**Background**

A provincial plant-protection service sprays maize, wheat and rice for villages whose plots are too small or too wet for a tractor. Its crews now walk the rows with knapsack sprayers, in the mist that they make. The service is tendering for a battery-driven quadcopter spraying drone, 200 a year. The maker is a small drone assembler with a light-metal shop. It cannot lay up composites, and its pressure-moulding tools must stay hand-sized.

**Goals**

- Carry 20 L (20 kg) of spray liquid.
- Hover for 0.13 h, about 8 minutes, with a full tank.
- Give at full throttle at least 1.5 times the take-off weight in thrust, for gusts and pull-ups.
- Spray at least 4 L/min over a swath of 4 m or more.
- Let the pilot change droplet size in flight, independently of flow.
- Fly planned rows, hold height over the crop and sense obstacles ahead.

**Constraints**

- Power comes from packs that the service already owns: 44.4 V, 22 Ah, 6 kg, 173 mm wide, 237 mm long and 116 mm high. A pack is changed between flights by hand.
- For transport one person packs the drone down without tools to 1,100 x 1,000 x 900 mm high. It then stands on its own gear.
- Two people lift it. Without pack and liquid it weighs no more than 25 kg.
- It lands in stubble 100 mm high without touching it with any spraying part.
- The filling opening is at least 150 mm across, so that a hand can clean the tank.
- It works outdoors in rain and drifting chemicals, and is hosed down daily: IP56.

# The design

**What the load asks of the rotors**

I budget 18 kg for the aircraft and 6 kg for the pack. With 20 kg of liquid it takes off at 44 kg, so each rotor holds 108 N in hover. My other load case is a hard landing at 3 g.

The pack holds 44.4 x 22 = 977 Wh, of which I plan to use 83 %. A hover of 0.13 h therefore allows about 6.2 kW. Four 914 mm propellers need 3.5 kW of ideal power at this weight, so motors and blades together must reach 57 %. Propellers of 762 mm would need 914/762 as much power, 7.4 kW, and land after 0.11 h.

Each propeller sits directly on a bought outrunner. It gives 6.4 N m lasting and 9.5 N m peak; hover with a full tank takes about 5.8. At full throttle a rotor lifts at most 190 N. The motors stand on a 1,280 mm square, which leaves about 350 mm between the closest propeller circles and about 100 mm from blade tip to body. They lean 5 degrees about their arms, alternately, to help yaw.

**Arms that thrust holds shut**

The arms must fold. An upright hinge pin would let them swing sideways, but then pin and clamp carry the whole bending moment, and any play shows as droop. I put the pin level, 31 mm under the tube's axis, and fold the arms down.

Thrust at the pin is 190 N x 0.51 m = 97 N m. It presses the two hinge halves together on a pad at least 49 mm above the pin, with at most 97/0.049 = 2.0 kN. The 6 mm stainless pin takes this in double shear at 35 MPa, against about 120 MPa at shear yield. Below the pad the face is set back 0.5 mm, so contact stays at the top. The latch carries only the arm's own weight: about 2.1 kg at 0.5 m, or 160 N at its hook, and three times that in a 3 g landing.

The tubes are bought carbon, 40 x 36 mm. Where a stub leaves the frame the moment is 190 x 0.579 = 110 N m, and the stress 110,000/2,161 = 51 MPa. The same tubes in aluminium would add about 0.8 kg. Hinge halves and latches are milled from 6061, because they need close bores and faces and 800 a year of each suits a mill.

A folded arm hangs from a pin 577 mm above the ground and reaches 566 mm down to its lamp. That leaves 11 mm, and it sets the height of the whole machine. A spring jaw of moulded glass-filled nylon on each leg snaps over the tube; about 50 N pulls it out.

**A frame that the tank drops through**

A flat tank on a closed deck, with this tank's 378 x 420 mm plan, would stand 126 mm deep. Its liquid would sit at rotor height, and the last litres would spread over the floor. Instead, two 20 x 60 mm box rails and two cross members form an open ladder. The tank hangs through it into a narrow sump, with about 5 mm to each rail.

Two 2 mm laser-cut decks at each end grip the arm seats from above and below. An arm's 110 N m becomes a pull of 110/0.062 = 1.8 kN in one deck and a push in the other. Where bolts cross the thin box tubes, spacers or solid inserts carry the clamping force.

The tank is far beyond a hand-sized tool, so it is rotation moulded in HDPE with 3 mm walls. Four M5 screws come up through rails and rubber pads into brass inserts moulded into its shoulders. A full tank thrown up at 3 g pulls 3 x 215/4 = 160 N on each, besides the squeeze of the pads. The covers are vacuum-formed ASA for the same reason of tool size.

**The pack behind the sump**

The pack lies on a folded 5052 tray under the rear half of the tank. It slides in from the tail, drops 8 mm behind a lip and is held by two webbing straps. Hover draws about 155 A; the anti-spark socket carries 250 A continuously, and 400 A for a minute against about 325 A at full throttle.

**Droplets set by speed**

Pressure nozzles tie droplet size to flow. A spinning disc sets it by speed, so each rotor gets one under it: 78 mm across, at up to 9,000 rpm, a rim speed of 37 m/s. Its motor gives 0.045 N m against an estimated need of 0.036. One 5 L/min diaphragm pump feeds all four.

The discs hang on 16 mm aluminium rods, 473 mm under the arms. Their lowest point is about 125 mm above the ground; rods 30 mm longer would touch the stubble. The rods fold inward along the arms on a friction knuckle. Its pivot lies 66 mm under the tube's axis, so the nozzle's 43 mm shroud radius clears the tube's 20 mm radius by 3 mm.

**Making 200 a year**

Arm seats and motor mounts are sawn from their own extrusions, since 800 of each justify a die. Flat brackets are laser cut, and small round parts turned. Rod heads, hangers, arm holders, shrouds and discs are small enough to injection mould; the largest, the arm holder, is about 155 x 145 mm. The landing loops are bent from 25 x 1.5 mm tube and stand 613 mm apart. Motors, controllers, blades, pump, lid, avionics and fittings are bought.

**Leads and hoses across the folds**

Two motor leads, a signal lead and a nozzle lead run low through each hinge, over rounded edges. Folding takes up to 35 mm of lead; a loose coil in the tube holds 75 mm. Hoses run outside, under the arms, through an anti-drip valve and down the rods. The power board is potted with its leads soldered in, and sealed plugs in the tail bay part the motor leads.

**Assembly and service**

Rails, cross members and stubs go on the lower decks, and the upper decks close them. Leg sockets, tray, cradle and landing gear follow, then the tank from above. Each arm is built and wired on the bench and pinned to its root. Covers, propellers and pack come last. The outlet filter unscrews from below the tank.

**Check against the brief**

- 20 L and 20 kg: not shown yet. The tank's estimated 21 L leaves only 5 %, so its volume must be worked out and the first mouldings filled. Hovering with 20 kg takes about 5.8 of the motors' 6.4 N m, to be measured along with the thrust.
- Hover 0.13 h: missed by the present estimate. The pieces add up to about 26.5 kg with the pack, not 24. Hover power rises to 6.7 kW and the time falls to 0.12 h. Saving weight comes first: 2.5 kg must come off before series release; at 44 kg the hover lasts only 0.83 x 977/6,200 = 0.131 h, so it must then be timed. Decks, arm seats, hinge halves and motor mounts weigh about 4 kg together and cannot give it alone, so how much they, tray, cradle, hubs and landing gear can spare has to be worked out against full thrust and the 3 g landing.
- Thrust: open. 760 N against 456 N at the heavier estimate would be 1.67 times, but the motors' peak torque gives only 9.5/5.8 = 1.64 times hover, close to the 1.5 asked for an estimate. A rotor must lift 1.5 x 456/4 = 171 N on a stand, or motor or propeller must change.
- Flow: 5 L/min at the pump against 4; what filter, hoses and 0.3 bar valves leave of it must be measured at the discs. Swath and droplet range: to be tested.
- Planned rows, height and obstacles: radars, camera and two positioning antennas are fitted; to be tested.
- Pack: it changes by hand, and its 173 x 237 mm go into 179 x 238.5 mm. With 1.5 mm to spare, the service's packs must be measured, and the tray's stops moved if they are longer. The service must also say whether they stand rain and give 155 A lasting and 325 A at full throttle; its answer isn't in yet.
- Packed size: met, within 930 x 800 x 820 mm against 1,100 x 1,000 x 900 mm, without tools and on its own gear.
- Lifting mass: met, 18 kg budgeted and about 20.5 kg estimated, against 25 kg.
- Stubble: met, 125 mm against 100 mm.
- Filling opening: met, 172 mm against 150 mm.
- IP56: to be tested. Most live units are sealed or potted; radars, antennas, flow meter, level switch, arm lamps and the pump's driver aren't specified so yet, and must be. The bays under the covers stay open below to drain. The motors of propellers and pump stand in the spray, which would get into open windings and bearings. They are therefore bought with potted windings and sealed bearings, which adds an estimated 130 g in all. Before series release they must pass the same test, and those of the propellers must still give 6.4 N m lasting, since resin can hold their heat in.

Other weak spots: the 11 mm under a folded arm is little on rough ground, so the landing loops must grow; the packed height leaves 80 mm for that. The tank's inserts rely on handbook plastic strengths, so the first mouldings must be pull-tested. The battery plug is the only hard power cut; otherwise the pilot disarms by radio. Whoever changes the pack reaches between the rear propellers, and any switch on the body is reached between propellers too. The pilot must therefore disarm first. A latching arming switch in the status lamp under the tail then holds all four speed controllers off, through the flight controller. This reads the switch only while disarmed, so a switch that fails cannot stop a motor in flight. Pressed too early it does nothing, so the lamp shows when the motors are held. Releasing it starts none; the pilot must arm again by radio. If the radio is lost while the machine stands on the ground, the flight controller stops all four motors. No propeller turns under power before both the switch and this stop work. None of the weight saving is in the model below yet.

design.py (build123d, millimetres) builds the pieces and their assembly, and ends with product, the parts list, where each made piece names the folder of its shop programs. Its other words: bodies: what moves as one, the first standing still; joins: how the copies of a body hold; joints: a tree, each at 0 in the pose drawn; stops: copies that meet at the end of a range; followers: pushed along until they touch; springs: their two ends; cables: drawn only; order: each copy with the way it comes from, and how far; show: about six seconds of the product at work; limbs: a latch, tab or flap that bends as part of its piece; carries: the load of its use; yearly: how many are made in a year; spec: the ratings, loads, sizes and flows of such a product; drives: what moves each axis; tools: tool points with their payload; balances: it walks, flies, swims or balances. Part 1 of 4:

FILE: design.py
"""Four-rotor 20 L crop-spraying drone with folding arms, blades and nozzle rods. The nose points to -y."""
import functools
import math

from build123d import *


# Airframe
MOTOR_SQUARE, ARM_Z, ARM_ANGLE, MOTOR_TILT = 1280, 608, 38, 5
HEADINGS = (-ARM_ANGLE, ARM_ANGLE, 180 - ARM_ANGLE, 180 + ARM_ANGLE)
HANDS = (-1, 1, -1, 1)  # 1 turns counter-clockwise, seen from above
ROTOR_ANGLES, BLADE_ANGLES = (33, -40, 56, 108), (0, 0, 0, 0, 0, -8, 0, 0)
COS_ARM, SIN_ARM = math.cos(math.radians(ARM_ANGLE)), math.sin(math.radians(ARM_ANGLE))
MOTOR_U = MOTOR_SQUARE / 2 / COS_ARM  # u runs along an arm, from where its axis crosses the middle plane
ARM_Y = MOTOR_SQUARE / 2 - MOTOR_U * SIN_ARM
ARM_L = 500
HINGE_U = MOTOR_U - ARM_L
TUBE_D, TUBE_BORE, STUB_U = 40, 36, 158
TUBE_HOLE, TUBE_LEAD, TUBE_CLAMP = 4.1, 0.5, 40.1  # two short screws clock each tube as dowels, and leave its bore free
CLEAR_M3, CLEAR_M4, CLEAR_M5, CLEAR_M6 = 3.4, 4.5, 5.5, 6.6

# Centre frame
FRAME_H, BOX_W, BOX_WALL, DECK_T = 60, 20, 1.2, 2
FRAME_LOW, FRAME_TOP = ARM_Z - FRAME_H / 2, ARM_Z + FRAME_H / 2
BELLY_Z, DECK_Z = FRAME_LOW - DECK_T, FRAME_TOP + DECK_T
RAIL_X, RAIL_L, CROSS_Y = 180, 484, 192
CROSS_L = 2 * RAIL_X - BOX_W - 1
CRADLE_BOLT_X, TRAY_BOLT_X = 35, 105
SEAT_U, SEAT_L, SEAT_W, SEAT_FLANGE, SEAT_NECK, SEAT_PAD = 198, 70, 40, 6, 18, 48
SEAT_SCREWS, SEAT_BOLT_X = [(u, v) for u in (-27, 0, 27) for v in (-14, 14)], -27
INSERT_L, INSERT_PLAY, INSERT_WINDOW, SPACER_D, SPACER_WALL = 54, 0.3, (13, 31), 8, 1.5
DECK_X, DECK_IN, DECK_SHOULDER, DECK_U, DECK_END = 211, 181, 230, 237, 372
LOWER_WAYS, WAY_D = [(-62, 232), (62, 232)], 34  # cable ways
UPPER_WAYS = [(-72, 251), (72, 251)]
BOARD_Y, BOARD_SIZE, BOARD_HOLES, BOARD_LIFT, BOARD_T = 304, (130, 76), (120, 66), 4, 2.4
BATTERY_EYES, BATTERY_EYE_D, BATTERY_LEAD_D = [(-10.5, 2), (10.5, 2)], 7, 11  # on the board: plus and minus, 4 AWG
MOTOR_EYE_XS, MOTOR_EYE_Y, MOTOR_EYE_D, MOTOR_LEAD_D = ((22, 33), (44, 55)), 24, 3.6, 5.5  # plus and minus of a rear and of a front arm, 10 AWG
OUTLET_EYES, OUTLET_PITCH, OUTLET_LEAD_D = [(-46, -26), (46, -26), (-26, -26)], 4.8, 2.5  # pump, nozzles, avionics
CAPACITORS, CAPACITOR_D = [(-8, 28), (8, 28)], 12.5
POT, POT_WALL, POT_SCREW_X, RESIN_TOP, PARTS_ROOM = (136, 82, 15), 1.5, 74, 13.5, (1.5, 3.2)  # the board's potting box; its parts' room below and above
UNIT_HOLES = [(-30, 358), (30, 358), (-22, 240), (22, 240)]  # radar, camera, lamp and battery socket
PLUG_SOCKET, SOCKET_COLLAR = (56, 32, 20), (13, 4)  # the battery socket, and the collars of its leads in the deck
REAR_TEE = (0, 214)
GUIDE_YS, GUIDE_L, GUIDE_H, GUIDE_TOP, GUIDE_PITCH, GUIDE_RIVET_Z, RIVET_HOLE = (-140, 62), 72, 46, 660, 48, 623, 4.2

# Covers
COVER_LOW, COVER_CROWN, CROWN_R, COVER_DRAFT, COVER_WALL, COVER_EDGE = 555, 700, 520, 3, 1.7, 12
COVER_X, COVER_BACK, COVER_TIP, COVER_CHEEK, COVER_U = 224, 220, 412, 400, 247
HORN_AT, HORN_TOP, HORN_R = (130, 310), 737, 15
HUMP_AT, HUMP_R, HUMP_TOP, HUMP_ROUND, HUMP_ARC = 312, 220, 721, 70, 76
NOTCH_W, NOTCH_TOP, NOTCH_R, BACK_CUT_Z = 56, 638, 10, 645
COVER_SCREW_V, COVER_SCREW_Y, COVER_SCREW_Z, COVER_HOLE, COVER_WASHER_T, SEAL_L, SEAL_T = 108, 241.5, 628, 5, 0.5, 400, 8

# Arm hinge, about the middle of its butting faces
PIVOT, EAR_R, PIN_D, BUSH_D = (-10, -31), 8, 6, 8
HEAD_R, HEAD_W, SLEEVE_R, CABLE_BORE, SOCKET_D, TUBE_STOP = 26, 48, 22.5, 30, 40.2, 5
ROOT_L, ROOT_HEAD, SLEEVE_L, SLEEVE_HEAD = 70, 34, 72, 28
FORK_W, FORK_SLOT, TONGUE_W, LUG_W = 34, 16.2, 16, 12
CABLE_EDGE, TONGUE_LEAD = 2, 1.2  # the cable way is rounded where the leads bend over it
FACE_PAD_Z, FACE_RELIEF = 18, 0.5  # the halves butt on a pad at the root's top, far from the pin, and the face below it is set back
ROOT_BOLT_X, SLEEVE_BOLT_X = -27, 21
CATCH, LATCH_AT, LATCH_PIN_D, CATCH_L = (-10, 34.5), (50, 31.5), 5, 24
CATCH_LUG_TOP, LATCH_LUG_TOP, LATCH_LUG_END, SPRING_PAD, SPRING_X, SPRING_D = 39, 36, 55, 27.5, 63, 7
LATCH_W, LATCH_SLOT, LATCH_CEILING, LATCH_TOP, LATCH_LOW, LATCH_TAIL = 20, 13, 6, 9, -4.3, 21
LATCH_NOSE, HOOK_W, SPRING_SEATS, SPRING_FREE = (16, 5.5), 5.4, (3, 1), 16.5  # the ramp's top corner; the spring's seats in sleeve and latch
HOOK_RELIEF, HOOK_TIP, LATCH_REST = 16, 4.5, 38.4  # the slot's rear wall leans away from the pin's arc; the open latch rests on the sleeve's head
LATCH_REACH = math.dist(CATCH, LATCH_AT)
LATCH_LEAN = math.degrees(math.atan2(CATCH[1] - LATCH_AT[1], LATCH_AT[0] - CATCH[0]))
_lug = (LATCH_LUG_END - LATCH_AT[0], LATCH_LUG_TOP - LATCH_AT[1])
LATCH_OPEN = math.degrees(math.atan2(*_lug) - math.acos(LATCH_CEILING / math.hypot(*_lug))) - LATCH_LEAN
FOLD = 90

# Motor pod, about the tube's axis under the motor
MOUNT_L, MOUNT_R, MOUNT_TOP, PLATFORM_D, PLATFORM_T, MOUNT_NECK = 84, 22.5, 31, 80, 4, 20
MOUNT_LUG_W, MOUNT_LOW, MOUNT_SLIT, MOUNT_BOLT = 13, -34, 2, (27, -28)
MOTOR_HOLES, MOTOR_D, MOTOR_H, SHAFT_D = (34, 58), 104, 48, 12
STACK_D, STACK_ZS, MOTOR_PILOT = 96, (14, 34), (16, 3)
BEARING_ZS = (3, 34)  # two 6901-2RS, sealed
ESC_X, ESC_L, ESC_TOP, ESC_SPIGOT, ESC_PLATE = -117, 116, 51, 20, (4, 5)
STRAP_X, STRAP_W, STRAP_T, STRAP_TOP, STRAP_PITCH, STRAP_SCREW_Z = -126, 62, 1, 35, 46, 29
HANGER_X, HANGER_T, HANGER_EARS, HANGER_SCREW_Y, HOSE_AT = -276, 8, 10, 26.5, (0, -38)
HOSE_D, ARM_TIE_X, ARM_TIE_ROLL = 8, 88, 55  # the tie keeps the hose beside the folded nozzle
LAMP_D, LAMP_LEAD, LAMP_NOTCH, LAMP_H = 46, 12, (5, 8), 14

# Propeller, about the top of the motor
HUB_FOOT_H, HUB_T, HUB_W, HUB_POST, HUB_HOLES = 10, 4, 36, 28, (16, 22)
BLADE_AT, PROP_D, BLADE_ROOT_R, BLADE_ROOT_T, BLADE_BUSH_D, BLADE_WASHER_T = 32, 914, 15, 10, 10, 1
BLADE_PLAY, BLADE_PINCH = 0.05, 0.2  # the bush is short, so the lock nut draws the hub's plates on to the root until the blade just stays where it is put
HUB_GAP, BLADE_SEAT = BLADE_ROOT_T + 2 * BLADE_WASHER_T, BLADE_ROOT_T / 2 + BLADE_WASHER_T
BLADE_Z = HUB_FOOT_H + HUB_T + BLADE_SEAT
# Blade stations: radius, leading edge, trailing edge, thickness, pitch angle, rise
BLADE_ROWS = [(64, 15, -15.5, 9.4, 3, 0), (75, 17, -20, 9, 12, 0), (100, 24, -42, 7.6, 22, 0), (130, 27, -50, 6.4, 22, 0), (190, 26, -45, 5.2, 19, 0), (260, 23, -37, 4.3, 16, 1),
              (330, 19, -29, 3.5, 13, 2), (400, 15, -23, 2.7, 11, 3), (440, 10, -20, 2.2, 10, 4), (PROP_D / 2, 1, -16, 1.8, 10, 4)]
SHANK_HALF, SHANK_T, SHANK_END, SHANK_BLEND = 14.5, 9.6, 56, 44  # the flat shank runs out into the foil without a step
_post = (HUB_POST / 2 - BLADE_AT, HUB_W / 2)
BLADE_SWING = math.degrees(math.atan2(_post[1], _post[0]) - math.asin(SHANK_HALF / math.hypot(*_post)))

# Drop rod and nozzle, in the pod's coordinates
KNUCKLE_Z, CHEEK_T, TANG_W, ROD_D, ROD_WALL, ROD_TOP, ROD_END = -66, 2, 11, 16, 1, -104, -420
ROD_HEAD_D, ROD_HEAD_TOP, ROD_HEAD_END, COLLAR_D, COLLAR_H, LEAD_Z = 34, -80, -140, 38, 11, -119
TANG_HALF, TANG_RIM, TANG_RIB_X, KNUCKLE_WASHER_D, LEAD_D, LEAD_HOLE, DRAIN_D, DRAIN_Z = 13, 2.8, 4, 20, 3.5, 7, 3, -399
DISC_SPRING = (15, 5.2, 0.7, 0.8)  # under the knuckle's nut: outside, bore, thickness, fitted height
COLLAR_Z = ROD_HEAD_END + COLLAR_H / 2
CONE_TOP, CONE_D, NOZZLE_D, NOZZLE_TOP, NOZZLE_H, NOZZLE_FLOOR = -402, 21, 37, -425, 33, 2.5
NOZZLE_THREAD, NOZZLE_PITCH, NOZZLE_THREAD_L, NOZZLE_BORE, NOZZLE_HOLES = 32, 1, 7, 30.9, 19
CAN_D, CAN_H, REGISTER, LIP_SEAL = 30, 20, (30.05, 6), (5, 9, 2)  # the nozzle's motor, the seat that centres it, and its shaft seal
NOZZLE_LOW = NOZZLE_TOP - NOZZLE_H
SHROUD_D, SHROUD_FLAT, SHROUD_H, SHROUD_T, FEED_R, FEED_BOSS = 86, 64, 10, 2, 25.5, 4
FITTING_L, FEED_THREAD_L, FEED_FLOOR, JET_D, JET_ANGLE, JET_L, SKIRT_R = 23, 5, -4, 2.5, 40, 12, 4.8  # the jet points at the foot of the disc's hub; a skirt shields the seal
DISC_D, DISC_Z, DISC_T, DISC_HUB_H, DISC_RIBS, DISC_TEETH = 78, -473, 1.5, 12, 18, 36
DISC_SHIM = (8, 4.05, 1)  # a DIN 988 shim ring spreads the shaft's shoulder over the plastic hub: outside, bore, thickness
DISC_GRIP = DISC_HUB_H + DISC_SHIM[2]
CUP_R, CUP_DEPTH, CUP_LIP = 18, 5, 0.8  # the liquid stands in a ring behind the lip, and spills over it all round

# Landing gear: a loop lies in a leaning plane, and its path is given as (along the body, down the plane)
LEG_D, LEG_WALL, LEG_X, LEG_Y, LEG_LEAN, LEG_R = 25, 1.5, 193, 215, 11.4, 75
LEG_START, LEG_KNEE, LEG_SPLAY, LEG_RISE = 8, 288, 18, 22
COS_LEG, SIN_LEG = math.cos(math.radians(LEG_LEAN)), math.sin(math.radians(LEG_LEAN))
LEG_DEPTH = (BELLY_Z - LEG_D / 2) / COS_LEG
SOCKET_W, SOCKET_H, SOCKET_FLANGE, SOCKET_BOLT, SOCKET_CROSS = 32, 44, 10, 21, 30
HOLDER_S, HOLDER_D, HOLDER_T = 256, 31, 20
HOLDER_BORE, HOLDER_PIN = 25.2, (4, 8)  # a pin sets the holder's height and angle on the leg
JAW_ROOT, JAW_TIP, JAW_W, JAW_BUMP, FORK_BACK = -88, 26, 9.5, 4, -108  # along the arm, from the axis of the folded tube
BRACE_D, BRACE_WALL, BRACE_END, BRACE_STRAIGHT, BRACE_BEND, BRACE_R, BRACE_BOLT = 16, 1, 24, 48, 22, 150, 12

# Tank
TANK_W, TANK_L, TANK_Y, TANK_R, TANK_SEAT, TANK_BELT, TANK_TOP, TANK_WALL = 378, 420, -5, (55, 90), 648, 672, 741, 3
WELL_W, WELL_L, WELL_LOW, WELL_SLOPE = 332, 354, 608, 3
TANK_BLEND, GUTTER_R, GUTTER_DEPTH, GUTTER_END = 3, 60, 6, 150
SUMP_ROWS = [(636, 280, -164, -18, 35), (470, 216, -162, -66, 30), (390, 130, -159, -91, 20)]  # z, width, front, back, corner
SUMP_Z, SUMP_Y, OUTLET_D, SENSOR_X, SENSOR_D, SENSOR_H = SUMP_ROWS[-1][0], -125, 20, 36, 10, 10
BOSS_L, BOSS_WALL, BOSS_FLANGE = 10, 2.5, (5, 3)  # the bosses welded into the sump's floor
NECK_Y, NECK_D, NECK_TOP, MOUTH_D, NECK_R = 92, 206, 772, 180, 6
RING_H, RING_PILOT, RING_BORE, NECK_PITCH, NECK_MINOR, CAP_TURNS = 13, 3, 172, 8, 200, 1.25  # buttress thread 206 x 8
RING_TOP = NECK_TOP + RING_H
CAP_WALL, CAP_SKIRT, CAP_RING_D, CAP_RING_H, VENT_D, VENT_TOP = 3, 24, 176, 9, 8, 8
GASKET_D, GASKET_W, GASKET_T, GASKET_SQUEEZED = 196, 5, 4, 2.8
TANK_PAD, PAD_AT = (14, 80, TANK_SEAT - FRAME_TOP + 1, 7.5), (176, 90)  # width, length, free thickness and hole; the screws squeeze it by 1
TANK_INSERT_D, TANK_INSERT_L, TANK_THREAD = 8, 14, (5, 0.8, 10.5)  # closed brass inserts, moulded into the tank's seat: neck, length, and thread with pitch and depth; their screws take 2 N m
ANCHOR_AF, ANCHOR_DEPTH, ANCHOR_ROOT = 14, 4.5, 0.8  # an insert's hexagon flange lies buried in a boss, and holds it against pull and torque
ANCHOR_BOSS_EDGE, ANCHOR_BLEND = 2.6, 1.4  # the boss's top edge, and its blend into seat and side wall
TANK_SPACER, TANK_WAY, TANK_WASHER = (7, 0.8, TANK_SEAT - FRAME_LOW), 9.4, (15, 5.3, 1.2)  # a screw clamps its spacer, which floats in the rail's wide hole with the moulding's scatter

# Cradle and battery tray
SHEET_T, SHEET_R = 1.5, 2
CRADLE_X, CRADLE_Y, CRADLE_LOW, CRADLE_TOP, CRADLE_TONGUE = 122, -178, 390, 468, 46
CRADLE_CHEEK = [(-110, 455), (-30, 416), (4, 412), (4, 331), (-28, 292), (-62, 290), (-122, 326)]
TRAY_X, TRAY_Z, TRAY_FRONT, TRAY_BACK, TRAY_SIDE, TRAY_LOW, HANGER_W = 91, 424, -26, 216, 22, 316, 24
STOP_ZS, STOP_L, LIP_H = (434, 480), 13, 11.5  # two tabs stop the pack in front, and it drops in behind a lip at the rear
TRAY_TAB_Y, TRAY_TAB_ZS = -6, (356, 394)
STAY_KNEE_Z, STAY_FOOT, STAY_HALF = 486, 23, 14.5  # where a front stay leaves the tray's side; its foot under the rail, and half its width
BATTERY, BATTERY_Y, BELT_YS, BELT_W, BATTERY_PAD = (173, 237, 116), 103, (30, 150), 25, (14, 220, 2)
PUMP_AT, PUMP_HOLES, METER_AT, TEE_AT = (-30, 386), (70, 56), (58, 400), (102, 348)  # x, z on the tray's bulkhead
FRONT_TEE, VALVE_AT = (-36, 470), (-27, -42)
RADAR_AT, RADAR_SIZE, RADAR_LEADS, PLATE_BOLT, AERIAL_AT = (-140, 18), (60, 56, 20), [(-140, 38), (-162, 2)], (-98, -16), (-44, -44)  # from the axis of the folded tube

ON_FLOOR, HANGING = (Align.CENTER, Align.CENTER, Align.MIN), (Align.CENTER, Align.CENTER, Align.MAX)
BOTH = (-1, 1)


def corners(width, length):
    return [(a * width / 2, b * length / 2) for a in BOTH for b in BOTH]


def on_arm(u, v=0, side=1):
    """A point of a deck, u along the arm and v across it toward the body's end."""
    return side * (u * COS_ARM - v * SIN_ARM), ARM_Y + u * SIN_ARM + v * COS_ARM


def across(x, y, z, way):
    """A place whose z points along way."""
    return Location(Plane((x, y, z), z_dir=way))


def rounded(points):
    """A closed outline through (x, y) or (x, y, corner radius)."""
    with BuildSketch(mode=Mode.PRIVATE) as sketch:
        turn = sum(a[0] * b[1] - a[1] * b[0] for a, b in zip(points, [*points[1:], points[0]]))
        Polygon(*[p[:2] for p in (points if turn > 0 else points[::-1])], align=None)
        for x, y, radius in (p for p in points if len(p) > 2):
            fillet(sketch.vertices().sort_by_distance((x, y, 0))[0], radius)
    return sketch.sketch


def mirrored(half):
    """The right half of an outline, and its mirror image."""
    return [*half, *[(-p[0], *p[1:]) for p in half[::-1] if p[0]]]


def turned(profile):
    """A solid of revolution about z through (radius, z)."""
    with BuildPart(mode=Mode.PRIVATE) as part:
        revolve(Plane.XZ * rounded(profile), Axis.Z)
    return part.part


# ---------------------------------------------------------------- centre frame

RAIL_BOLT_YS = [LEG_Y - SOCKET_BOLT, LEG_Y + SOCKET_BOLT]
RAIL_BOLTS = [(s * RAIL_X, y) for s in BOTH for y in RAIL_BOLT_YS]
CROSS_BOLTS = [(s * x, CROSS_Y) for x in (CRADLE_BOLT_X, TRAY_BOLT_X) for s in BOTH]
SEAT_HOLES = [on_arm(SEAT_U + u, v, s) for s in BOTH for u, v in SEAT_SCREWS]
SPACER_HOLE, SPACER_L = SPACER_D + 0.1, FRAME_H - BOX_WALL  # a spacer drops through a box tube's top wall and stands on its floor
POT_SCREWS = [(s * POT_SCREW_X, BOARD_Y) for s in BOTH]
SOCKET_COLLARS = [(x, UNIT_HOLES[2][1]) for x, _ in BATTERY_EYES]
TANK_SCREWS = corners(*[2 * v for v in PAD_AT])
GUIDE_RIVETS = [y + s * GUIDE_PITCH / 2 for y in GUIDE_YS for s in BOTH]


def make_side_rail(side):
    with BuildPart() as part:
        with BuildSketch(Plane.XZ):
            Rectangle(BOX_W, FRAME_H)
            Rectangle(BOX_W - 2 * BOX_WALL, FRAME_H - 2 * BOX_WALL, mode=Mode.SUBTRACT)
        extrude(amount=RAIL_L / 2, both=True)
        with Locations(*[(0, s * y) for s in BOTH for y in RAIL_BOLT_YS]):
            Hole(CLEAR_M5 / 2)
        with Locations((0, 0, FRAME_H / 2)):
            CounterBoreHole(CLEAR_M4 / 2, SPACER_HOLE / 2, FRAME_H / 2)
        with Locations(*[across(side * BOX_W / 2, y, GUIDE_RIVET_Z - ARM_Z, (side, 0, 0)) for y in GUIDE_RIVETS]):
            Hole(RIVET_HOLE / 2, BOX_W / 4)
        with Locations(*[(side * (PAD_AT[0] - RAIL_X), s * PAD_AT[1]) for s in BOTH]):
            Hole(TANK_WAY / 2)
    return part.part


def make_cross_member():
    with BuildPart() as part:
        with BuildSketch(Plane.YZ):
            Rectangle(BOX_W, FRAME_H)
            Rectangle(BOX_W - 2 * BOX_WALL, FRAME_H - 2 * BOX_WALL, mode=Mode.SUBTRACT)
        extrude(amount=CROSS_L / 2, both=True)
        with Locations(*[(x, 0, FRAME_H / 2) for x, _ in CROSS_BOLTS]):
            CounterBoreHole(CLEAR_M4 / 2, SPACER_HOLE / 2, FRAME_H / 2)
    return part.part


INSERT_W, INSERT_H = (size - 2 * BOX_WALL - INSERT_PLAY for size in (BOX_W, FRAME_H))


def insert_section():
    with BuildSketch(mode=Mode.PRIVATE) as sketch:
        RectangleRounded(INSERT_W, INSERT_L, 1)
        RectangleRounded(*INSERT_WINDOW, 3, mode=Mode.SUBTRACT)
        with Locations(*[(0, s * SOCKET_BOLT) for s in BOTH]):
            Circle(CLEAR_M5 / 2, mode=Mode.SUBTRACT)
    return sketch.sketch


def make_rail_insert():
    """Fills a rail's end, so that the leg's bolts clamp through solid metal."""
    with BuildPart() as part:
        extrude(insert_section(), INSERT_H)
    return part.part


def deck_outline():
    """Both decks: the outline, with the bolt holes of rails, cross member and arm seats."""
    edge = lambda y: (DECK_U - (y - ARM_Y) * SIN_ARM) / COS_ARM
    knee = ARM_Y + (DECK_U - DECK_X * COS_ARM) / SIN_ARM
    with BuildSketch(mode=Mode.PRIVATE) as sketch:
        add(rounded(mirrored([(RAIL_X + BOX_W / 2, DECK_IN, 4), (DECK_X, DECK_SHOULDER, 6), (DECK_X, knee, 6), (edge(DECK_END), DECK_END, 4)])))
        with Locations(*RAIL_BOLTS):
            Circle(CLEAR_M5 / 2, mode=Mode.SUBTRACT)
        with Locations(*CROSS_BOLTS, *SEAT_HOLES):
            Circle(CLEAR_M4 / 2, mode=Mode.SUBTRACT)
    return sketch.sketch


def make_lower_deck():
    with BuildPart() as part:
        with BuildSketch():
            add(deck_outline())
            with Locations(*LOWER_WAYS):
                Circle(WAY_D / 2, mode=Mode.SUBTRACT)
            with Locations(*SOCKET_COLLARS):
                Circle(SOCKET_COLLAR[0] / 2 + 0.5, mode=Mode.SUBTRACT)
            with Locations(*POT_SCREWS, *UNIT_HOLES, REAR_TEE):
                Circle(CLEAR_M3 / 2, mode=Mode.SUBTRACT)
        extrude(amount=DECK_T)
    return part.part


def upper_deck_flat():
    with BuildSketch(mode=Mode.PRIVATE) as sketch:
        add(deck_outline())
        with Locations(*UPPER_WAYS):
            Circle(WAY_D / 2, mode=Mode.SUBTRACT)
        with Locations(*[(s * HORN_AT[0], HORN_AT[1]) for s in BOTH]):
            Circle(CLEAR_M3 / 2, mode=Mode.SUBTRACT)
        with Locations(*[(at.position.X, at.position.Y) for at in COVER_POSTS]):
            Circle(CLEAR_M3 / 2, mode=Mode.SUBTRACT)
        with Locations((0, 245)):
            RectangleRounded(84, 22, 8, mode=Mode.SUBTRACT)
        with Locations((-42, 322), (42, 322)):
            RectangleRounded(56, 24, 8, mode=Mode.SUBTRACT)
        with Locations((0, 357)):
            SlotOverall(170, 12, mode=Mode.SUBTRACT)
    return sketch.sketch


def make_upper_deck():
    with BuildPart() as part:
        extrude(upper_deck_flat(), DECK_T)
    return part.part


def seat_section():
    """The extrusion of an arm seat, without its bore: a ring between two flanges, with flats for the tube's screws."""
    under = FRAME_H / 2 - SEAT_FLANGE
    with BuildSketch(mode=Mode.PRIVATE) as sketch:
        Circle(SLEEVE_R)
        Rectangle(SEAT_PAD, 10)
        Rectangle(SEAT_NECK, FRAME_H)
        with Locations(*[(0, s * (under + SEAT_FLANGE / 2)) for s in BOTH]):
            RectangleRounded(SEAT_W, SEAT_FLANGE, 1)
        fillet([v for v in sketch.vertices() if abs(abs(v.X) - SEAT_NECK / 2) < 1e-4 and abs(v.Y) < under + 0.1], 1.2)
    return sketch.sketch


def tube_screws(x, width=HEAD_W):
    """The two screws that clock a tube, one from each side."""
    return [across(x, s * width / 2, 0, (0, s, 0)) for s in BOTH]


def make_arm_seat():
    """Holds an arm's stub between the decks; the tube's axis is x."""
    with BuildPart() as part:
        extrude(Plane.YZ * seat_section(), SEAT_L / 2, both=True)
        with Locations(across(0, 0, 0, (1, 0, 0))):
            Hole(SOCKET_D / 2)
        chamfer([e for e in part.edges().filter_by(GeomType.CIRCLE).group_by(Axis.X)[-1] if abs(e.radius - SOCKET_D / 2) < 1e-6], 0.5)
        with Locations(*[across(u, v, s * FRAME_H / 2, (0, 0, s)) for s in BOTH for u, v in SEAT_SCREWS]):
            Hole(2, SEAT_FLANGE + 1)
        with Locations(*tube_screws(SEAT_BOLT_X, SEAT_PAD)):
            Hole(2, 6)
    return part.part


def make_tank_guide():
    with BuildPart() as part:
        with BuildSketch():
            with Locations((0, GUIDE_TOP - GUIDE_RIVET_Z - GUIDE_H / 2)):
                RectangleRounded(GUIDE_L, GUIDE_H, 5)
            with Locations(*[(s * GUIDE_PITCH / 2, 0) for s in BOTH]):
                Circle(RIVET_HOLE / 2, mode=Mode.SUBTRACT)
            with Locations(*[(s * GUIDE_PITCH / 2, 21) for s in BOTH]):
                SlotOverall(20, 8, rotation=90, mode=Mode.SUBTRACT)
        extrude(amount=DECK_T)
    return part.part


def make_pad(width, length, thickness, hole=0):
    with BuildPart() as part:
        with BuildSketch():
            RectangleRounded(width, length, 3)
            if hole:
                Circle(hole / 2, mode=Mode.SUBTRACT)
        extrude(amount=thickness)
    return part.part


# ---------------------------------------------------------------- covers

TAN_COVER = math.tan(math.radians(COVER_DRAFT))
POST_BACK, POST_REACH, POST_W, POST_H = -6, 14, 8, 20
POST_INSET, POST_DROP = COVER_WALL + (COVER_SCREW_Z - COVER_LOW) * TAN_COVER + POST_REACH, FRAME_TOP - COVER_SCREW_Z  # of a post's deck screw from the cover's rim
COVER_POSTS = [*[Pos(*on_arm(COVER_U - POST_INSET, COVER_SCREW_V, s), FRAME_TOP) * Rot(0, 0, 90 - s * (90 - ARM_ANGLE)) for s in BOTH],
               *[Pos(s * (COVER_X - POST_INSET), COVER_SCREW_Y, FRAME_TOP) * Rot(0, 0, 90 - s * 90) for s in BOTH]]
POST_HOLES = [Location(), across(POST_REACH, 0, -POST_DROP, (1, 0, TAN_COVER))]


def cover_plan(inset):
    """The rim of a cover, seen from above."""
    facet_y = lambda x: ARM_Y + (COVER_U - x * COS_ARM) / SIN_ARM
    facet_x = (COVER_U - (COVER_CHEEK - ARM_Y) * SIN_ARM) / COS_ARM
    with BuildSketch(mode=Mode.PRIVATE) as sketch:
        add(rounded(mirrored([(COVER_X, COVER_BACK), (COVER_X, facet_y(COVER_X)), (facet_x, COVER_CHEEK), (0, COVER_TIP)])))
        if inset:
            offset(amount=-inset, kind=Kind.INTERSECTION)
    return sketch.sketch


def cover_body(inset, horns, low=COVER_LOW):
    """A cover as a solid, inset from its outside."""
    with BuildPart(mode=Mode.PRIVATE) as part:
        loft([Pos(0, 0, z) * cover_plan(inset + (z - COVER_LOW) * TAN_COVER) for z in (low, COVER_CROWN + 5)], ruled=True)
        upright = part.edges().filter_by(lambda e: e.length > 100 and abs(e.tangent_at(0).Z) > 0.9).sort_by(Axis.Y)
        fillet(upright[-1], 400 - inset)
        fillet(upright[2:-1], 24 - inset)
        fillet(upright[:2], COVER_EDGE + 2 - inset)
        with BuildSketch(Plane.XZ):
            with Locations(Location((0, COVER_CROWN - CROWN_R), -90)):
                Circle(CROWN_R - inset)
        extrude(amount=-2 * COVER_TIP, mode=Mode.INTERSECT)
        fillet(part.faces().filter_by(GeomType.CYLINDER).sort_by(SortBy.AREA)[-1].edges(), COVER_EDGE - inset)
        spine = Axis((0, HUMP_AT, HUMP_TOP - HUMP_R), (0, 1, 0))
        with BuildSketch(Plane(spine.position, x_dir=(0, 0, -1), z_dir=(1, 0, 0)).rotated((0, -HUMP_ARC / 2, 0))):
            with Locations((HUMP_ROUND - HUMP_R, 0)):
                Circle(HUMP_ROUND - inset)
        revolve(axis=spine, revolution_arc=HUMP_ARC)
        if horns:
            with Locations(*[(s * HORN_AT[0], HORN_AT[1], HORN_TOP) for s in BOTH]):
                add(turned([(0, -inset), (HORN_R - inset, -inset, 5 - inset), (HORN_R + 10 - inset, -44 - inset / 2, 16 + inset), (HORN_R + 16 - inset, -60 - inset / 2, 12 - inset), (HORN_R + 17 - inset, -82), (0, -82)]))
    return part.part


COVER_SCREWS = [post * POST_HOLES[1] * Pos(0, 0, COVER_WALL) for post in COVER_POSTS]
BACK_CUT_W = 2 * COVER_X - 12


def make_cover(horns):
    with BuildPart() as part:
        add(cover_body(0, horns))
        add(cover_body(COVER_WALL, horns, COVER_LOW - 1), mode=Mode.SUBTRACT)
        for side in BOTH:
            with BuildSketch(Plane((*on_arm(COVER_U, 0, side), NOTCH_TOP), x_dir=(-SIN_ARM, side * COS_ARM, 0), z_dir=(side * COS_ARM, SIN_ARM, 0))):
                RectangleRounded(NOTCH_W, 200, NOTCH_R, align=(Align.CENTER, Align.MAX))
            extrude(amount=12, both=True, mode=Mode.SUBTRACT)
        with BuildSketch(Plane((0, COVER_BACK + 4, BACK_CUT_Z))):
            SlotOverall(BACK_CUT_W, 2 * NOTCH_R)
        extrude(amount=COVER_LOW - BACK_CUT_Z, mode=Mode.SUBTRACT)
        with Locations(*COVER_SCREWS):
            Cylinder(COVER_HOLE / 2, 8, mode=Mode.SUBTRACT)
    return part.part


def make_cover_post():
    """Hangs under the upper deck and takes a cover's screw; x points to the cover's wall."""
    with BuildPart() as part:
        with BuildSketch(Plane.XZ):
            add(rounded([(POST_BACK, 0), (POST_BACK, -POST_H), (POST_REACH + (POST_H - POST_DROP) * TAN_COVER, -POST_H), (POST_REACH - POST_DROP * TAN_COVER, 0)]))
        extrude(amount=POST_W / 2, both=True)
        with Locations(*POST_HOLES):
            Hole(1.5, 6.5)
    return part.part


def make_cover_seal():
    with BuildPart() as part:
        with BuildSketch():
            Rectangle(SEAL_L, 10)
        extrude(amount=SEAL_T)
    return part.part


# ---------------------------------------------------------------- arm hinge


def hinge_head():
    """The section of a hinge half at its butting face, with the flats for the tube's screws."""
    with BuildSketch(mode=Mode.PRIVATE) as sketch:
        Circle(HEAD_R)
        Rectangle(HEAD_W, 2 * HEAD_R, mode=Mode.INTERSECT)
    return sketch.sketch


def with_lug(section, width, reach, radius=5.5):
    """A section with a lug that reaches up or down to that height, blended at its root."""
    with BuildSketch(mode=Mode.PRIVATE) as sketch:
        add(section)
        with Locations((0, reach / 2)):
            Rectangle(width, abs(reach))
        fillet([v for v in sketch.vertices() if abs(abs(v.X) - width / 2) < 1e-4 and 0 < v.Y / reach < 0.999], radius)
    return sketch.sketch


EAR_LOW, SLOT_TOP = PIVOT[1] - EAR_R, PIVOT[1] + EAR_R + 0.3


def root_section():
    return with_lug(with_lug(hinge_head(), FORK_W, EAR_LOW), LUG_W, CATCH_LUG_TOP)


def ear_trim():
    """What is taken off the fork, seen from the side, so that the arm can swing round it."""
    return rounded([(1, SLOT_TOP), (1, EAR_LOW - 2), (PIVOT[0] - 2, EAR_LOW - 2), (PIVOT[0] - 2, EAR_LOW), (0, EAR_LOW, EAR_R + 1), (0, SLOT_TOP)])


def cable_mouth(part, x=0):
    """The edge of the cable way in a hinge half's face at x."""
    return [e for e in part.edges().filter_by(GeomType.CIRCLE) if abs(e.radius - CABLE_BORE / 2) < 1e-6 and abs(e.arc_center.X - x) < 1e-6]


def make_hinge_root():
    with BuildPart() as part:
        extrude(Plane.YZ * root_section(), -ROOT_HEAD)
        with BuildSketch(Plane.YZ):
            Circle(SLEEVE_R)
        extrude(amount=-ROOT_L)
        with Locations(across(-ROOT_L, 0, 0, (-1, 0, 0))):
            CounterBoreHole(CABLE_BORE / 2, SOCKET_D / 2, ROOT_L - TUBE_STOP, ROOT_L)
        chamfer(part.edges().filter_by(GeomType.CIRCLE).group_by(Axis.X)[0].sort_by(SortBy.RADIUS)[0], 0.5)
        with Locations((0, 0, FACE_PAD_Z)):
            Box(2 * FACE_RELIEF, 2 * HEAD_R, FACE_PAD_Z - EAR_LOW, align=HANGING, mode=Mode.SUBTRACT)
        fillet(cable_mouth(part, -FACE_RELIEF), CABLE_EDGE)
        with Locations((0, 0, SLOT_TOP)):
            Box(2 * ROOT_L, FORK_SLOT, 20, align=HANGING, mode=Mode.SUBTRACT)
        extrude(Plane.XZ * ear_trim(), FORK_W, both=True, mode=Mode.SUBTRACT)
        for (x, z), d in ((PIVOT, PIN_D), (CATCH, LATCH_PIN_D)):
            with Locations(across(x, 0, z, (0, 1, 0))):
                Cylinder(d / 2, 2 * HEAD_R, mode=Mode.SUBTRACT)
        with Locations(*tube_screws(ROOT_BOLT_X)):
            Hole(2, 6)
    return part.part


def sleeve_section():
    return with_lug(with_lug(hinge_head(), TONGUE_W, EAR_LOW), LUG_W, LATCH_REST)


def sleeve_tail_section(top):
    with BuildSketch(mode=Mode.PRIVATE) as sketch:
        Circle(SLEEVE_R)
    with BuildSketch(mode=Mode.PRIVATE) as tail:
        add(with_lug(sketch.sketch, LUG_W, LATCH_LUG_TOP))
        with Locations((0, top)):
            Rectangle(HEAD_W, 20, align=(Align.CENTER, Align.MIN), mode=Mode.SUBTRACT)
    return tail.sketch


def make_hinge_sleeve():
    with BuildPart() as part:
        extrude(Plane.YZ * sleeve_section(), SLEEVE_HEAD)
        extrude(Plane.YZ * sleeve_tail_section(LATCH_LUG_TOP), LATCH_LUG_END)
        extrude(Plane.YZ * sleeve_tail_section(SPRING_PAD), SLEEVE_L)
        with BuildSketch(Plane.XZ):
            with Locations(PIVOT):
                Circle(EAR_R)
                Rectangle(-PIVOT[0], 2 * EAR_R, align=(Align.MIN, Align.CENTER))
        extrude(amount=TONGUE_W / 2, both=True)
        with BuildSketch(Plane.XY.offset(PIVOT[1])):
            with Locations(*[(PIVOT[0] - EAR_R, s * TONGUE_W / 2) for s in BOTH]):
                RegularPolygon(TONGUE_LEAD, 4)
        extrude(amount=EAR_R, both=True, mode=Mode.SUBTRACT)
        with Locations(across(SLEEVE_L, 0, 0, (1, 0, 0))):
            CounterBoreHole(CABLE_BORE / 2, SOCKET_D / 2, SLEEVE_L - TUBE_STOP, SLEEVE_L)
        chamfer([e for e in part.edges().filter_by(GeomType.CIRCLE).group_by(Axis.X)[-1] if abs(e.radius - SOCKET_D / 2) < 1e-6], 0.5)
        fillet(cable_mouth(part), CABLE_EDGE)
        for (x, z), d in ((PIVOT, BUSH_D), (LATCH_AT, LATCH_PIN_D)):
            with Locations(across(x, 0, z, (0, 1, 0))):
                Cylinder(d / 2, 2 * HEAD_R, mode=Mode.SUBTRACT)
        with Locations(*tube_screws(SLEEVE_BOLT_X)):
            Hole(2, 6)
        with Locations((SPRING_X, 0, SPRING_PAD)):
            Hole(SPRING_D / 2 + 0.5, SPRING_SEATS[0])
    return part.part


def hook_slot():
    """Square to the pull in front; behind, it opens toward its mouth."""
    r, lean, reach = HOOK_W / 2, math.radians(HOOK_RELIEF), 10
    x, y = r * math.cos(lean), r * math.sin(lean)
    with BuildSketch(mode=Mode.PRIVATE) as sketch:
        with Locations((-LATCH_REACH, LATCH_PIN_D / 2 - r)):
            Circle(r)
            add(rounded([(-r, 0), (-r, -reach), (x + (reach + y) * math.tan(lean), -reach), (x, y)]))
    return sketch.sketch


def latch_outline():
    """The latch from the side, about its pin: ramp, hook, back and thumb tail."""
    hook, nose = -LATCH_REACH, -LATCH_REACH - LATCH_NOSE[0]
    with BuildSketch(mode=Mode.PRIVATE) as sketch:
        add(rounded([(nose, LATCH_TOP + 1, 3), (nose, LATCH_NOSE[1]), (hook - HOOK_TIP, LATCH_LOW, 2), (4, LATCH_LOW, 4),
                     (LATCH_TAIL, 4), (LATCH_TAIL, LATCH_TOP, 2), (-14, LATCH_TOP), (hook + 18, LATCH_TOP + 1)]))
        add(hook_slot(), mode=Mode.SUBTRACT)
    return sketch.sketch


LATCH_SEAT_X = (SPRING_X - LATCH_AT[0]) / math.cos(math.radians(LATCH_LEAN)) - LATCH_CEILING * math.tan(math.radians(LATCH_LEAN))


def make_latch():
    with BuildPart() as part:
        extrude(Plane.XZ * latch_outline(), LATCH_W / 2, both=True)
        with Locations((0, 0, LATCH_CEILING)):
            Box(200, LATCH_SLOT, 20, align=HANGING, mode=Mode.SUBTRACT)
        with Locations(across(0, 0, 0, (0, 1, 0))):
            Cylinder(LATCH_PIN_D / 2, LATCH_W, mode=Mode.SUBTRACT)
        with Locations(across(LATCH_SEAT_X, 0, LATCH_CEILING, (0, 0, -1))):
            Hole(SPRING_D / 2 + 0.5, SPRING_SEATS[1])
    return part.part


PINS = {"hinge": (PIN_D, FORK_W, 4, 0.7), "latch": (LATCH_PIN_D, LATCH_W, 3.2, 0.6)}  # size, grip, and the groove of DIN 6799
PIN_PLAY, PIN_HEAD, PIN_END = 0.04, 1.5, 2


def pin_profile(kind):
    d, grip, groove, clip = PINS[kind]
    r, head, at = (d - PIN_PLAY) / 2, d / 2 + 2, -grip - 0.2
    end = at - clip - 0.05 - PIN_END
    return [(0, end), (r - 0.4, end), (r, end + 0.4), (r, end + PIN_END), (groove / 2, end + PIN_END), (groove / 2, at), (r, at), (r, 0), (head, 0), (head, PIN_HEAD), (0, PIN_HEAD)]


def make_pin(kind):
    with BuildPart() as part:
        add(turned(pin_profile(kind)))
    return part.part


RINGS = {"hinge bush": (BUSH_D + 0.03, PIN_D + 0.02, TONGUE_W - 0.2), "blade bush": (BLADE_BUSH_D, 6.2, HUB_GAP - BLADE_PINCH), "rod collar": (COLLAR_D, ROD_HEAD_D + 0.3, COLLAR_H)}  # outside, bore, length


def make_ring(kind):
    outside, bore, length = RINGS[kind]
    with BuildPart() as part:
        Cylinder(outside / 2, length, align=ON_FLOOR)
        chamfer(part.edges().filter_by(GeomType.CIRCLE).sort_by(Axis.Z)[-1], 0.3)
        Cylinder(bore / 2, length, align=ON_FLOOR, mode=Mode.SUBTRACT)
        if kind == "rod collar":
            with Locations(across(0, 0, length / 2, (0, 1, 0))):
                Cylinder(CLEAR_M3 / 2, outside, mode=Mode.SUBTRACT)
    return part.part


def make_carbon_tube(start, end, holes, spigot=None):
    """Carbon tube 40 x 36 along x, supplied cut and drilled; holes: (x, roll about the tube)."""
    with BuildPart() as part:
        with BuildSketch(Plane.YZ.offset(start)):
            Circle(TUBE_D / 2)
            Circle(TUBE_BORE / 2, mode=Mode.SUBTRACT)
        extrude(amount=end - start)
        chamfer(part.edges().filter_by(GeomType.CIRCLE).group_by(SortBy.RADIUS)[-1], TUBE_LEAD)
        with Locations(*[Pos(x, 0, 0) * Rot(90 + roll, 0, 0) for x, roll in holes]):
            Cylinder(TUBE_HOLE / 2, TUBE_D, mode=Mode.SUBTRACT)
        if spigot is not None:
            with Locations(Pos(ARM_L + ESC_X, 0, 0) * Rot(spigot, 0, 0)):
                Cylinder(ESC_SPIGOT / 2 + 0.2, TUBE_D, align=ON_FLOOR, mode=Mode.SUBTRACT)
    return part.part


def make_arm_tube(hand):
    return make_carbon_tube(TUBE_STOP, ARM_L + MOUNT_L / 2, [(SLEEVE_BOLT_X, 0), (ARM_L, hand * MOTOR_TILT)], hand * MOTOR_TILT)


# ---------------------------------------------------------------- motor pod


def mount_section():
    """The extrusion of the motor mount, without its bore."""
    with BuildSketch(mode=Mode.PRIVATE) as sketch:
        Circle(MOUNT_R)
        Rectangle(HEAD_W, 10)
        add(rounded(mirrored([(MOUNT_NECK / 2, 0), (MOUNT_NECK / 2, MOUNT_TOP - PLATFORM_T, 3), (PLATFORM_D / 2, MOUNT_TOP - PLATFORM_T), (PLATFORM_D / 2, MOUNT_TOP)])))
        Rectangle(MOUNT_LUG_W, -MOUNT_LOW, align=(Align.CENTER, Align.MAX))
    return sketch.sketch


def platform_plan():
    edge = PLATFORM_D / 2 - 2
    return rounded(mirrored([(24, -edge, 10), (MOUNT_L / 2, -24, 4), (MOUNT_L / 2, 24, 4), (24, edge, 10)]))


def make_motor_mount():
    with BuildPart() as part:
        extrude(Plane.YZ * mount_section(), MOUNT_L / 2, both=True)
        with BuildSketch(Plane.XY.offset(MOUNT_TOP)):
            Rectangle(2 * MOUNT_L, 2 * PLATFORM_D)
            add(platform_plan(), mode=Mode.SUBTRACT)
        extrude(amount=-PLATFORM_T, mode=Mode.SUBTRACT)
        with Locations(across(0, 0, 0, (1, 0, 0))):
            Cylinder(TUBE_CLAMP / 2, MOUNT_L, mode=Mode.SUBTRACT)
        chamfer([e for e in part.edges().filter_by(GeomType.CIRCLE).group_by(Axis.X)[0] if abs(e.radius - TUBE_CLAMP / 2) < 1e-6], TUBE_LEAD)
        with Locations((0, 0, MOUNT_TOP)):
            Hole(MOTOR_PILOT[0] / 2, MOTOR_PILOT[1] + 0.5)
        chamfer(part.faces().sort_by(Axis.Z)[-1].inner_wires().edges(), 0.5)
        with Locations(*tube_screws(0)):
            Hole(2, 6)
        Box(MOUNT_L, MOUNT_SLIT, -MOUNT_LOW, align=HANGING, mode=Mode.SUBTRACT)
        with Locations(*[(x, y, MOUNT_TOP) for x, y in corners(*MOTOR_HOLES)]):
            Hole(CLEAR_M4 / 2, PLATFORM_T)
        with Locations(*[across(s * MOUNT_BOLT[0], 0, MOUNT_BOLT[1], (0, 1, 0)) for s in BOTH]):
            Cylinder(CLEAR_M4 / 2, HEAD_W, mode=Mode.SUBTRACT)
    return part.part


def make_motor_stator():
    """Foot with its pilot, bearing tube and the wound 36-slot stack of the outrunner, its slots filled with resin."""
    r, pilot = STACK_D / 2, (MOTOR_PILOT[0] - 0.05) / 2
    with BuildPart() as part:
        add(turned([(0, -MOTOR_PILOT[1]), (pilot - 0.5, -MOTOR_PILOT[1]), (pilot, 0.5 - MOTOR_PILOT[1]), (pilot, 0), (39, 0), (41, 2), (41, 8), (15, 8), (15, 20), (r - 12, 20), (r - 12, 24), (15, 24), (15, 40), (12, 40),
                    (12, BEARING_ZS[1]), (10, BEARING_ZS[1]), (10, BEARING_ZS[0] + 6), (12, BEARING_ZS[0] + 6), (12, BEARING_ZS[0]), (10, BEARING_ZS[0]), (10, 2), (0, 2)]))
        with BuildSketch(Plane.XY.offset(STACK_ZS[0])):
            Circle(r - 1)
            with PolarLocations(r - 5.5, 36):
                Rectangle(11, 4.5)
            Circle(r - 14, mode=Mode.SUBTRACT)
        extrude(amount=STACK_ZS[1] - STACK_ZS[0])
        with Locations(*[across(x, y, 0, (0, 0, -1)) for x, y in corners(*MOTOR_HOLES)]):
            Hole(2, 7.5)
    return part.part


def make_motor_rotor():
    """Bell with its magnet ring, vents and shaft."""
    r, magnets, (low, top) = MOTOR_D / 2, STACK_D / 2 + 0.6, STACK_ZS
    with BuildPart() as part:
        add(turned([(0, BEARING_ZS[0]), (SHAFT_D / 2, BEARING_ZS[0]), (SHAFT_D / 2, 40), (7.5, 40), (7.5, 41), (19, 41), (19, 44), (r - 2, 42), (r - 2, top), (magnets, top), (magnets, low), (r - 2, low), (r - 2, 9),
                    (r, 9), (r, 43), (r - 2, 45), (22, MOTOR_H), (SHAFT_D / 2, MOTOR_H), (SHAFT_D / 2, MOTOR_H + 4), (0, MOTOR_H + 4)]))
        with Locations((0, 0, 38.5)):
            with PolarLocations(r, 14):
                Box(8, 13, 5, mode=Mode.SUBTRACT)
        with Locations(*[(x, y, MOTOR_H) for x, y in corners(*HUB_HOLES)]):
            Hole(2, 7)
    return part.part


def make_motor_bearing():
    with BuildPart() as part:
        Cylinder(12, 6, align=ON_FLOOR)
        Cylinder(SHAFT_D / 2 + 0.02, 6, align=ON_FLOOR, mode=Mode.SUBTRACT)
    return part.part


ESC_SCREWS = [across(STRAP_X + a * STRAP_PITCH / 2, b * TUBE_D / 2, STRAP_SCREW_Z, (0, b, 0)) for a in BOTH for b in BOTH]


def make_speed_controller():
    """Potted and finned; its saddle lies on the tube and its cable spigot enters it."""
    with BuildPart() as part:
        with BuildSketch(Plane.XY.offset(14)):
            with Locations((ESC_X, 0)):
                RectangleRounded(ESC_L, TUBE_D, 4)
        extrude(amount=ESC_TOP - 14)
        with Locations(across(ESC_X, 0, 0, (1, 0, 0))):
            Cylinder(TUBE_D / 2, ESC_L, mode=Mode.SUBTRACT)
        with Locations((ESC_X, 0, 15)):
            Cylinder(ESC_SPIGOT / 2, 10, align=ON_FLOOR)
        with Locations((ESC_X + 4, 0, ESC_TOP)):
            with GridLocations(1, 5.5, 1, 6):
                Box(ESC_L - 8, 3, 12, mode=Mode.SUBTRACT)
        with Locations((ESC_X - ESC_L / 2 + ESC_PLATE[0], 0, ESC_TOP)):
            Box(ESC_PLATE[0], TUBE_D - 8, ESC_PLATE[1], align=ON_FLOOR)
        with Locations(*ESC_SCREWS):
            Hole(1.5, 7)
    return part.part

def make_controller_strap():
    with BuildPart() as part:
        with BuildSketch(Plane.YZ.offset(STRAP_X)):
            for radius, mode in ((TUBE_D / 2 + STRAP_T, Mode.ADD), (TUBE_D / 2, Mode.SUBTRACT)):
                Circle(radius, mode=mode)
                Rectangle(2 * radius, STRAP_TOP, align=(Align.CENTER, Align.MIN), mode=mode)
        extrude(amount=STRAP_W / 2, both=True)
        with Locations(*ESC_SCREWS):
            Cylinder(CLEAR_M3 / 2, 4, mode=Mode.SUBTRACT)
    return part.part


def make_arm_lamp():
    """Bedded in silicone, it pulls out to let mount and hanger off the tube. The nozzle's lead leaves downward through its open notch."""
    with BuildPart() as part:
        add(turned([(0, -10), (TUBE_BORE / 2 - 0.05, -10), (TUBE_BORE / 2 - 0.05, 0), (LAMP_D / 2, 0), (LAMP_D / 2, 5), (17, 6), (16, 14, 6), (0, 14)]))
        with BuildSketch(Plane.XY.offset(LAMP_NOTCH[1])):
            SlotCenterPoint((0, -LAMP_D / 2), (0, -LAMP_LEAD), LAMP_NOTCH[0])
        extrude(amount=-LAMP_D, mode=Mode.SUBTRACT)
    return part.part


def rod_hanger_blank():
    """A slit ring on the arm, with an eye for the hose and a fork for the folded rod; the tube's axis is z, down is -y."""
    with BuildPart(mode=Mode.PRIVATE) as part:
        with BuildSketch(Plane.XY.offset(HANGER_T / 2)):
            Circle(TUBE_D / 2 + 3)
            add(rounded(mirrored([(5, -10), (5, KNUCKLE_Z + 11), (ROD_D / 2 + 3.5, KNUCKLE_Z + 5, 6), (ROD_D / 2 + 3.5, KNUCKLE_Z - 10, 2)])))
            with Locations(HOSE_AT):
                Circle(8)
            with Locations((0, HANGER_SCREW_Y - 4)):
                RectangleRounded(HANGER_EARS, 17, 2)
                Rectangle(2, 20, mode=Mode.SUBTRACT)
            Circle(TUBE_D / 2 - 0.3, mode=Mode.SUBTRACT)
            with Locations((0, KNUCKLE_Z - 12)):
                SlotCenterToCenter(24, ROD_D + 0.3, rotation=90, mode=Mode.SUBTRACT)
        extrude(amount=-HANGER_T, taper=0.6)
        with BuildSketch(Plane.XY.offset(-HANGER_T / 2)):
            with Locations(HOSE_AT):
                Circle(5.1)
            SlotCenterPoint((0, -39), (0, -52), 5)
        extrude(amount=HANGER_T, taper=0.6, mode=Mode.SUBTRACT)
    return part.part


def make_rod_hanger():
    with BuildPart() as part:
        add(rod_hanger_blank())
        Hole(TUBE_CLAMP / 2)
        with Locations(across(0, HANGER_SCREW_Y, 0, (1, 0, 0))):
            Cylinder(CLEAR_M3 / 2, HANGER_EARS, mode=Mode.SUBTRACT)
    return part.part


# ---------------------------------------------------------------- propeller

BLADE_PINS = [(s * BLADE_AT, 0) for s in BOTH]


def hub_plan():
    return rounded(mirrored([(HUB_POST / 2 + 6, -HUB_W / 2), (BLADE_AT + 13, -13, 11), (BLADE_AT + 13, 13, 11), (HUB_POST / 2 + 6, HUB_W / 2)]))


def make_hub():
    with BuildPart() as part:
        Cylinder(HUB_W / 2, HUB_FOOT_H, align=ON_FLOOR)
        extrude(Plane.XY.offset(HUB_FOOT_H) * hub_plan(), HUB_T)
        with Locations((0, 0, HUB_FOOT_H + HUB_T)):
            Box(HUB_POST, HUB_W, HUB_GAP, align=ON_FLOOR)
        with Locations(across(0, 0, 0, (0, 0, -1))):
            CounterSinkHole(SHAFT_D / 2 + 0.025, SHAFT_D / 2 + 0.525, counter_sink_angle=90)
        with Locations(*corners(*HUB_HOLES)):
            Hole(CLEAR_M4 / 2)
        with Locations(*BLADE_PINS):
            Hole(CLEAR_M6 / 2)
    return part.part


def make_hub_plate():
    with BuildPart() as part:
        with BuildSketch():
            add(hub_plan())
            Circle(SHAFT_D / 2, mode=Mode.SUBTRACT)
            with Locations(*corners(*HUB_HOLES)):
                Circle(CLEAR_M4 / 2, mode=Mode.SUBTRACT)
            with Locations(*BLADE_PINS):
                Circle(CLEAR_M6 / 2, mode=Mode.SUBTRACT)
        extrude(amount=HUB_T)
    return part.part


def blade_rows():
    """The stations at close steps, on straight runs between the given ones."""
    given = [(SHANK_END, SHANK_HALF, -SHANK_HALF, SHANK_T, 0, 0), *BLADE_ROWS]
    rows = [tuple(p + (q - p) * k / n for p, q in zip(a, b)) for a, b in zip(given, given[1:]) for n in [max(round((b[0] - a[0]) / 28), 1)] for k in range(n)]
    return [*rows, given[-1]]


def blade_point(row, hand, f, side):
    """A point of a section, f of the chord behind the leading edge, on its upper (1) or lower (-1) face: a rounded slab at the shank, a cambered foil further out."""
    radius, lead, trail, thick, pitch, rise = row
    chord, y = lead - trail, lead - f * (lead - trail)
    share = (1 - math.cos(math.pi * min((radius - SHANK_END) / SHANK_BLEND, 1))) / 2
    slab, foil = 0.47 * math.sqrt(1 - (2 * f - 1) ** 4), 1.38 * math.sqrt(f) * (1 - f) * (1 - 0.25 * f)
    half = thick * (slab + share * (foil - slab)) + 0.45 * f
    return Vector(radius - BLADE_AT, hand * y, rise + y * math.tan(math.radians(pitch)) + 0.16 * chord * f * (1 - f) * share + side * half)


def blade_section(row, hand):
    """Round in front, with a blunt trailing edge."""
    roots = [k / 8 for k in range(-8, 9)]
    skin = Edge.make_spline([blade_point(row, hand, (1 - math.cos(math.pi * t)) / 2, math.copysign(1, t)) for t in roots], parameters=[t + 1 for t in roots])
    return Wire([skin, Edge.make_line(skin.end_point(), skin.start_point())])


def make_blade(hand):
    """36 x 19 inch folding blade along x from its pivot; hand 1 turns counter-clockwise."""
    sections = [blade_section(row, hand) for row in blade_rows()]
    with BuildPart() as part:
        add(Solid.make_loft(sections))
        extrude(Face(sections[0]), SHANK_END - BLADE_AT, dir=(-1, 0, 0))
        Cylinder(BLADE_ROOT_R, BLADE_ROOT_T)
        Hole((BLADE_BUSH_D + BLADE_PLAY) / 2)
    return part.part


# ---------------------------------------------------------------- drop rod and nozzle


def make_rod_cheek():
    with BuildPart() as part:
        with BuildSketch():
            x, z = MOUNT_BOLT
            add(rounded([(x + 7, z + 5.5, 4), (x + 7, z - 5, 6), (9, KNUCKLE_Z - 10.5, 12), (-10.5, KNUCKLE_Z - 10.5, 10), (-12, -49, 3), (-x - 12, -49, 5), (-x - 12, z + 5.5, 4)]))
            with Locations(VALVE_AT):
                Circle(CLEAR_M3 / 2, mode=Mode.SUBTRACT)
            with Locations((x, z), (-x, z)):
                Circle(CLEAR_M4 / 2, mode=Mode.SUBTRACT)
            with Locations((0, KNUCKLE_Z)):
                Circle(2.6, mode=Mode.SUBTRACT)
        extrude(amount=CHEEK_T)
    return part.part


def rod_head_core(low=ROD_HEAD_END):
    """The hollow of the barrel, between four ribs that hold the rod."""
    r, roof = ROD_HEAD_D / 2 - 2.6, ROD_HEAD_TOP - 3
    with BuildPart(mode=Mode.PRIVATE) as ribs:
        with BuildSketch(Plane.XY.offset(roof)):
            with PolarLocations(r, 4, 45):
                Rectangle(2 * (r - ROD_D / 2 + 0.2), 3)
        extrude(amount=ROD_HEAD_END - roof, taper=0.6)
    with BuildPart(mode=Mode.PRIVATE) as core:
        add(turned([(0, roof), (r - 0.7, roof, 2), (r, ROD_HEAD_END), (r, low - 0.01), (0, low - 0.01)]))
        add(ribs.part, mode=Mode.SUBTRACT)
    return core.part


def rod_head_blank():
    """As moulded, parted on y = 0: the barrel, and the ribbed tang with its stop heel."""
    r, seat = ROD_HEAD_D / 2, COLLAR_Z + COLLAR_H / 2
    half, inner, low = TANG_HALF, TANG_HALF - TANG_RIM, ROD_HEAD_TOP + 0.5
    tang = rounded([(-half, ROD_HEAD_TOP - 1), (half, ROD_HEAD_TOP - 1), (half, KNUCKLE_Z + 6), (10, MOUNT_LOW), (2, MOUNT_LOW), (-half, KNUCKLE_Z + 6, 13)])
    with BuildSketch(mode=Mode.PRIVATE) as recess:
        add(rounded([(-inner, low, 1), (inner, low, 1), (inner, KNUCKLE_Z + 6), (7.5, MOUNT_LOW - 3, 1), (3.6, MOUNT_LOW - 3, 1), (-inner, KNUCKLE_Z + 5.4, 10)]))
        with Locations((0, KNUCKLE_Z)):
            Circle(5.6, mode=Mode.SUBTRACT)
            Rectangle(2 * half, 2.5, mode=Mode.SUBTRACT)
            with Locations((-TANG_RIB_X, 0), (TANG_RIB_X, 0)):
                Rectangle(2.5, 2 * half + 4, align=(Align.CENTER, Align.MAX), mode=Mode.SUBTRACT)
    with BuildPart(mode=Mode.PRIVATE) as part:
        extrude(Plane.XZ * tang, TANG_W / 2, both=True, taper=0.6)
        for s in BOTH:
            extrude(Plane.XZ.offset(s * TANG_W / 2) * recess.sketch, 4, dir=(0, s, 0), taper=1, mode=Mode.SUBTRACT)
        add(turned([(0, ROD_HEAD_TOP), (r, ROD_HEAD_TOP, 4), (r, seat + 4), (r + 2.5, seat + 2.5), (r + 2.5, seat), (r, seat), (r, ROD_HEAD_END), (0, ROD_HEAD_END)]))
        add(rod_head_core(), mode=Mode.SUBTRACT)
        with Locations(across(0, 0, KNUCKLE_Z, (0, 1, 0))):
            Cylinder(2.65, TANG_W, mode=Mode.SUBTRACT)
    return part.part


def make_rod_head():
    with BuildPart() as part:
        add(rod_head_blank())
        with Locations(across(0, 0, ROD_HEAD_END, (0, 0, -1))):
            Hole(ROD_D / 2 + 0.1, ROD_TOP + 1 - ROD_HEAD_END)
        with Locations(across(0, 0, COLLAR_Z, (0, 1, 0))):
            Cylinder(CLEAR_M3 / 2, COLLAR_D, mode=Mode.SUBTRACT)
        with Locations(across(ROD_HEAD_D / 2, 0, LEAD_Z, (1, 0, 0))):
            Hole(LEAD_HOLE / 2, 5)
    return part.part


def make_drop_rod():
    with BuildPart() as part:
        with BuildSketch(Plane.XY.offset(ROD_END)):
            Circle(ROD_D / 2)
            Circle(ROD_D / 2 - ROD_WALL, mode=Mode.SUBTRACT)
        extrude(amount=ROD_TOP - ROD_END)
        with Locations(across(0, 0, COLLAR_Z, (0, 1, 0))):
            Cylinder(CLEAR_M3 / 2, ROD_D, mode=Mode.SUBTRACT)
        for z, d in ((LEAD_Z, LEAD_HOLE), (DRAIN_Z, DRAIN_D)):
            with Locations(across(0, 0, z, (1, 0, 0))):
                Cylinder(d / 2, ROD_D, align=ON_FLOOR, mode=Mode.SUBTRACT)
    return part.part


CAP_END, RELIEF_D, RELIEF_W, ROD_SOCKET, LEAD_BORE = NOZZLE_TOP - NOZZLE_THREAD_L, 30.4, 2, ROD_D + 0.1, 12
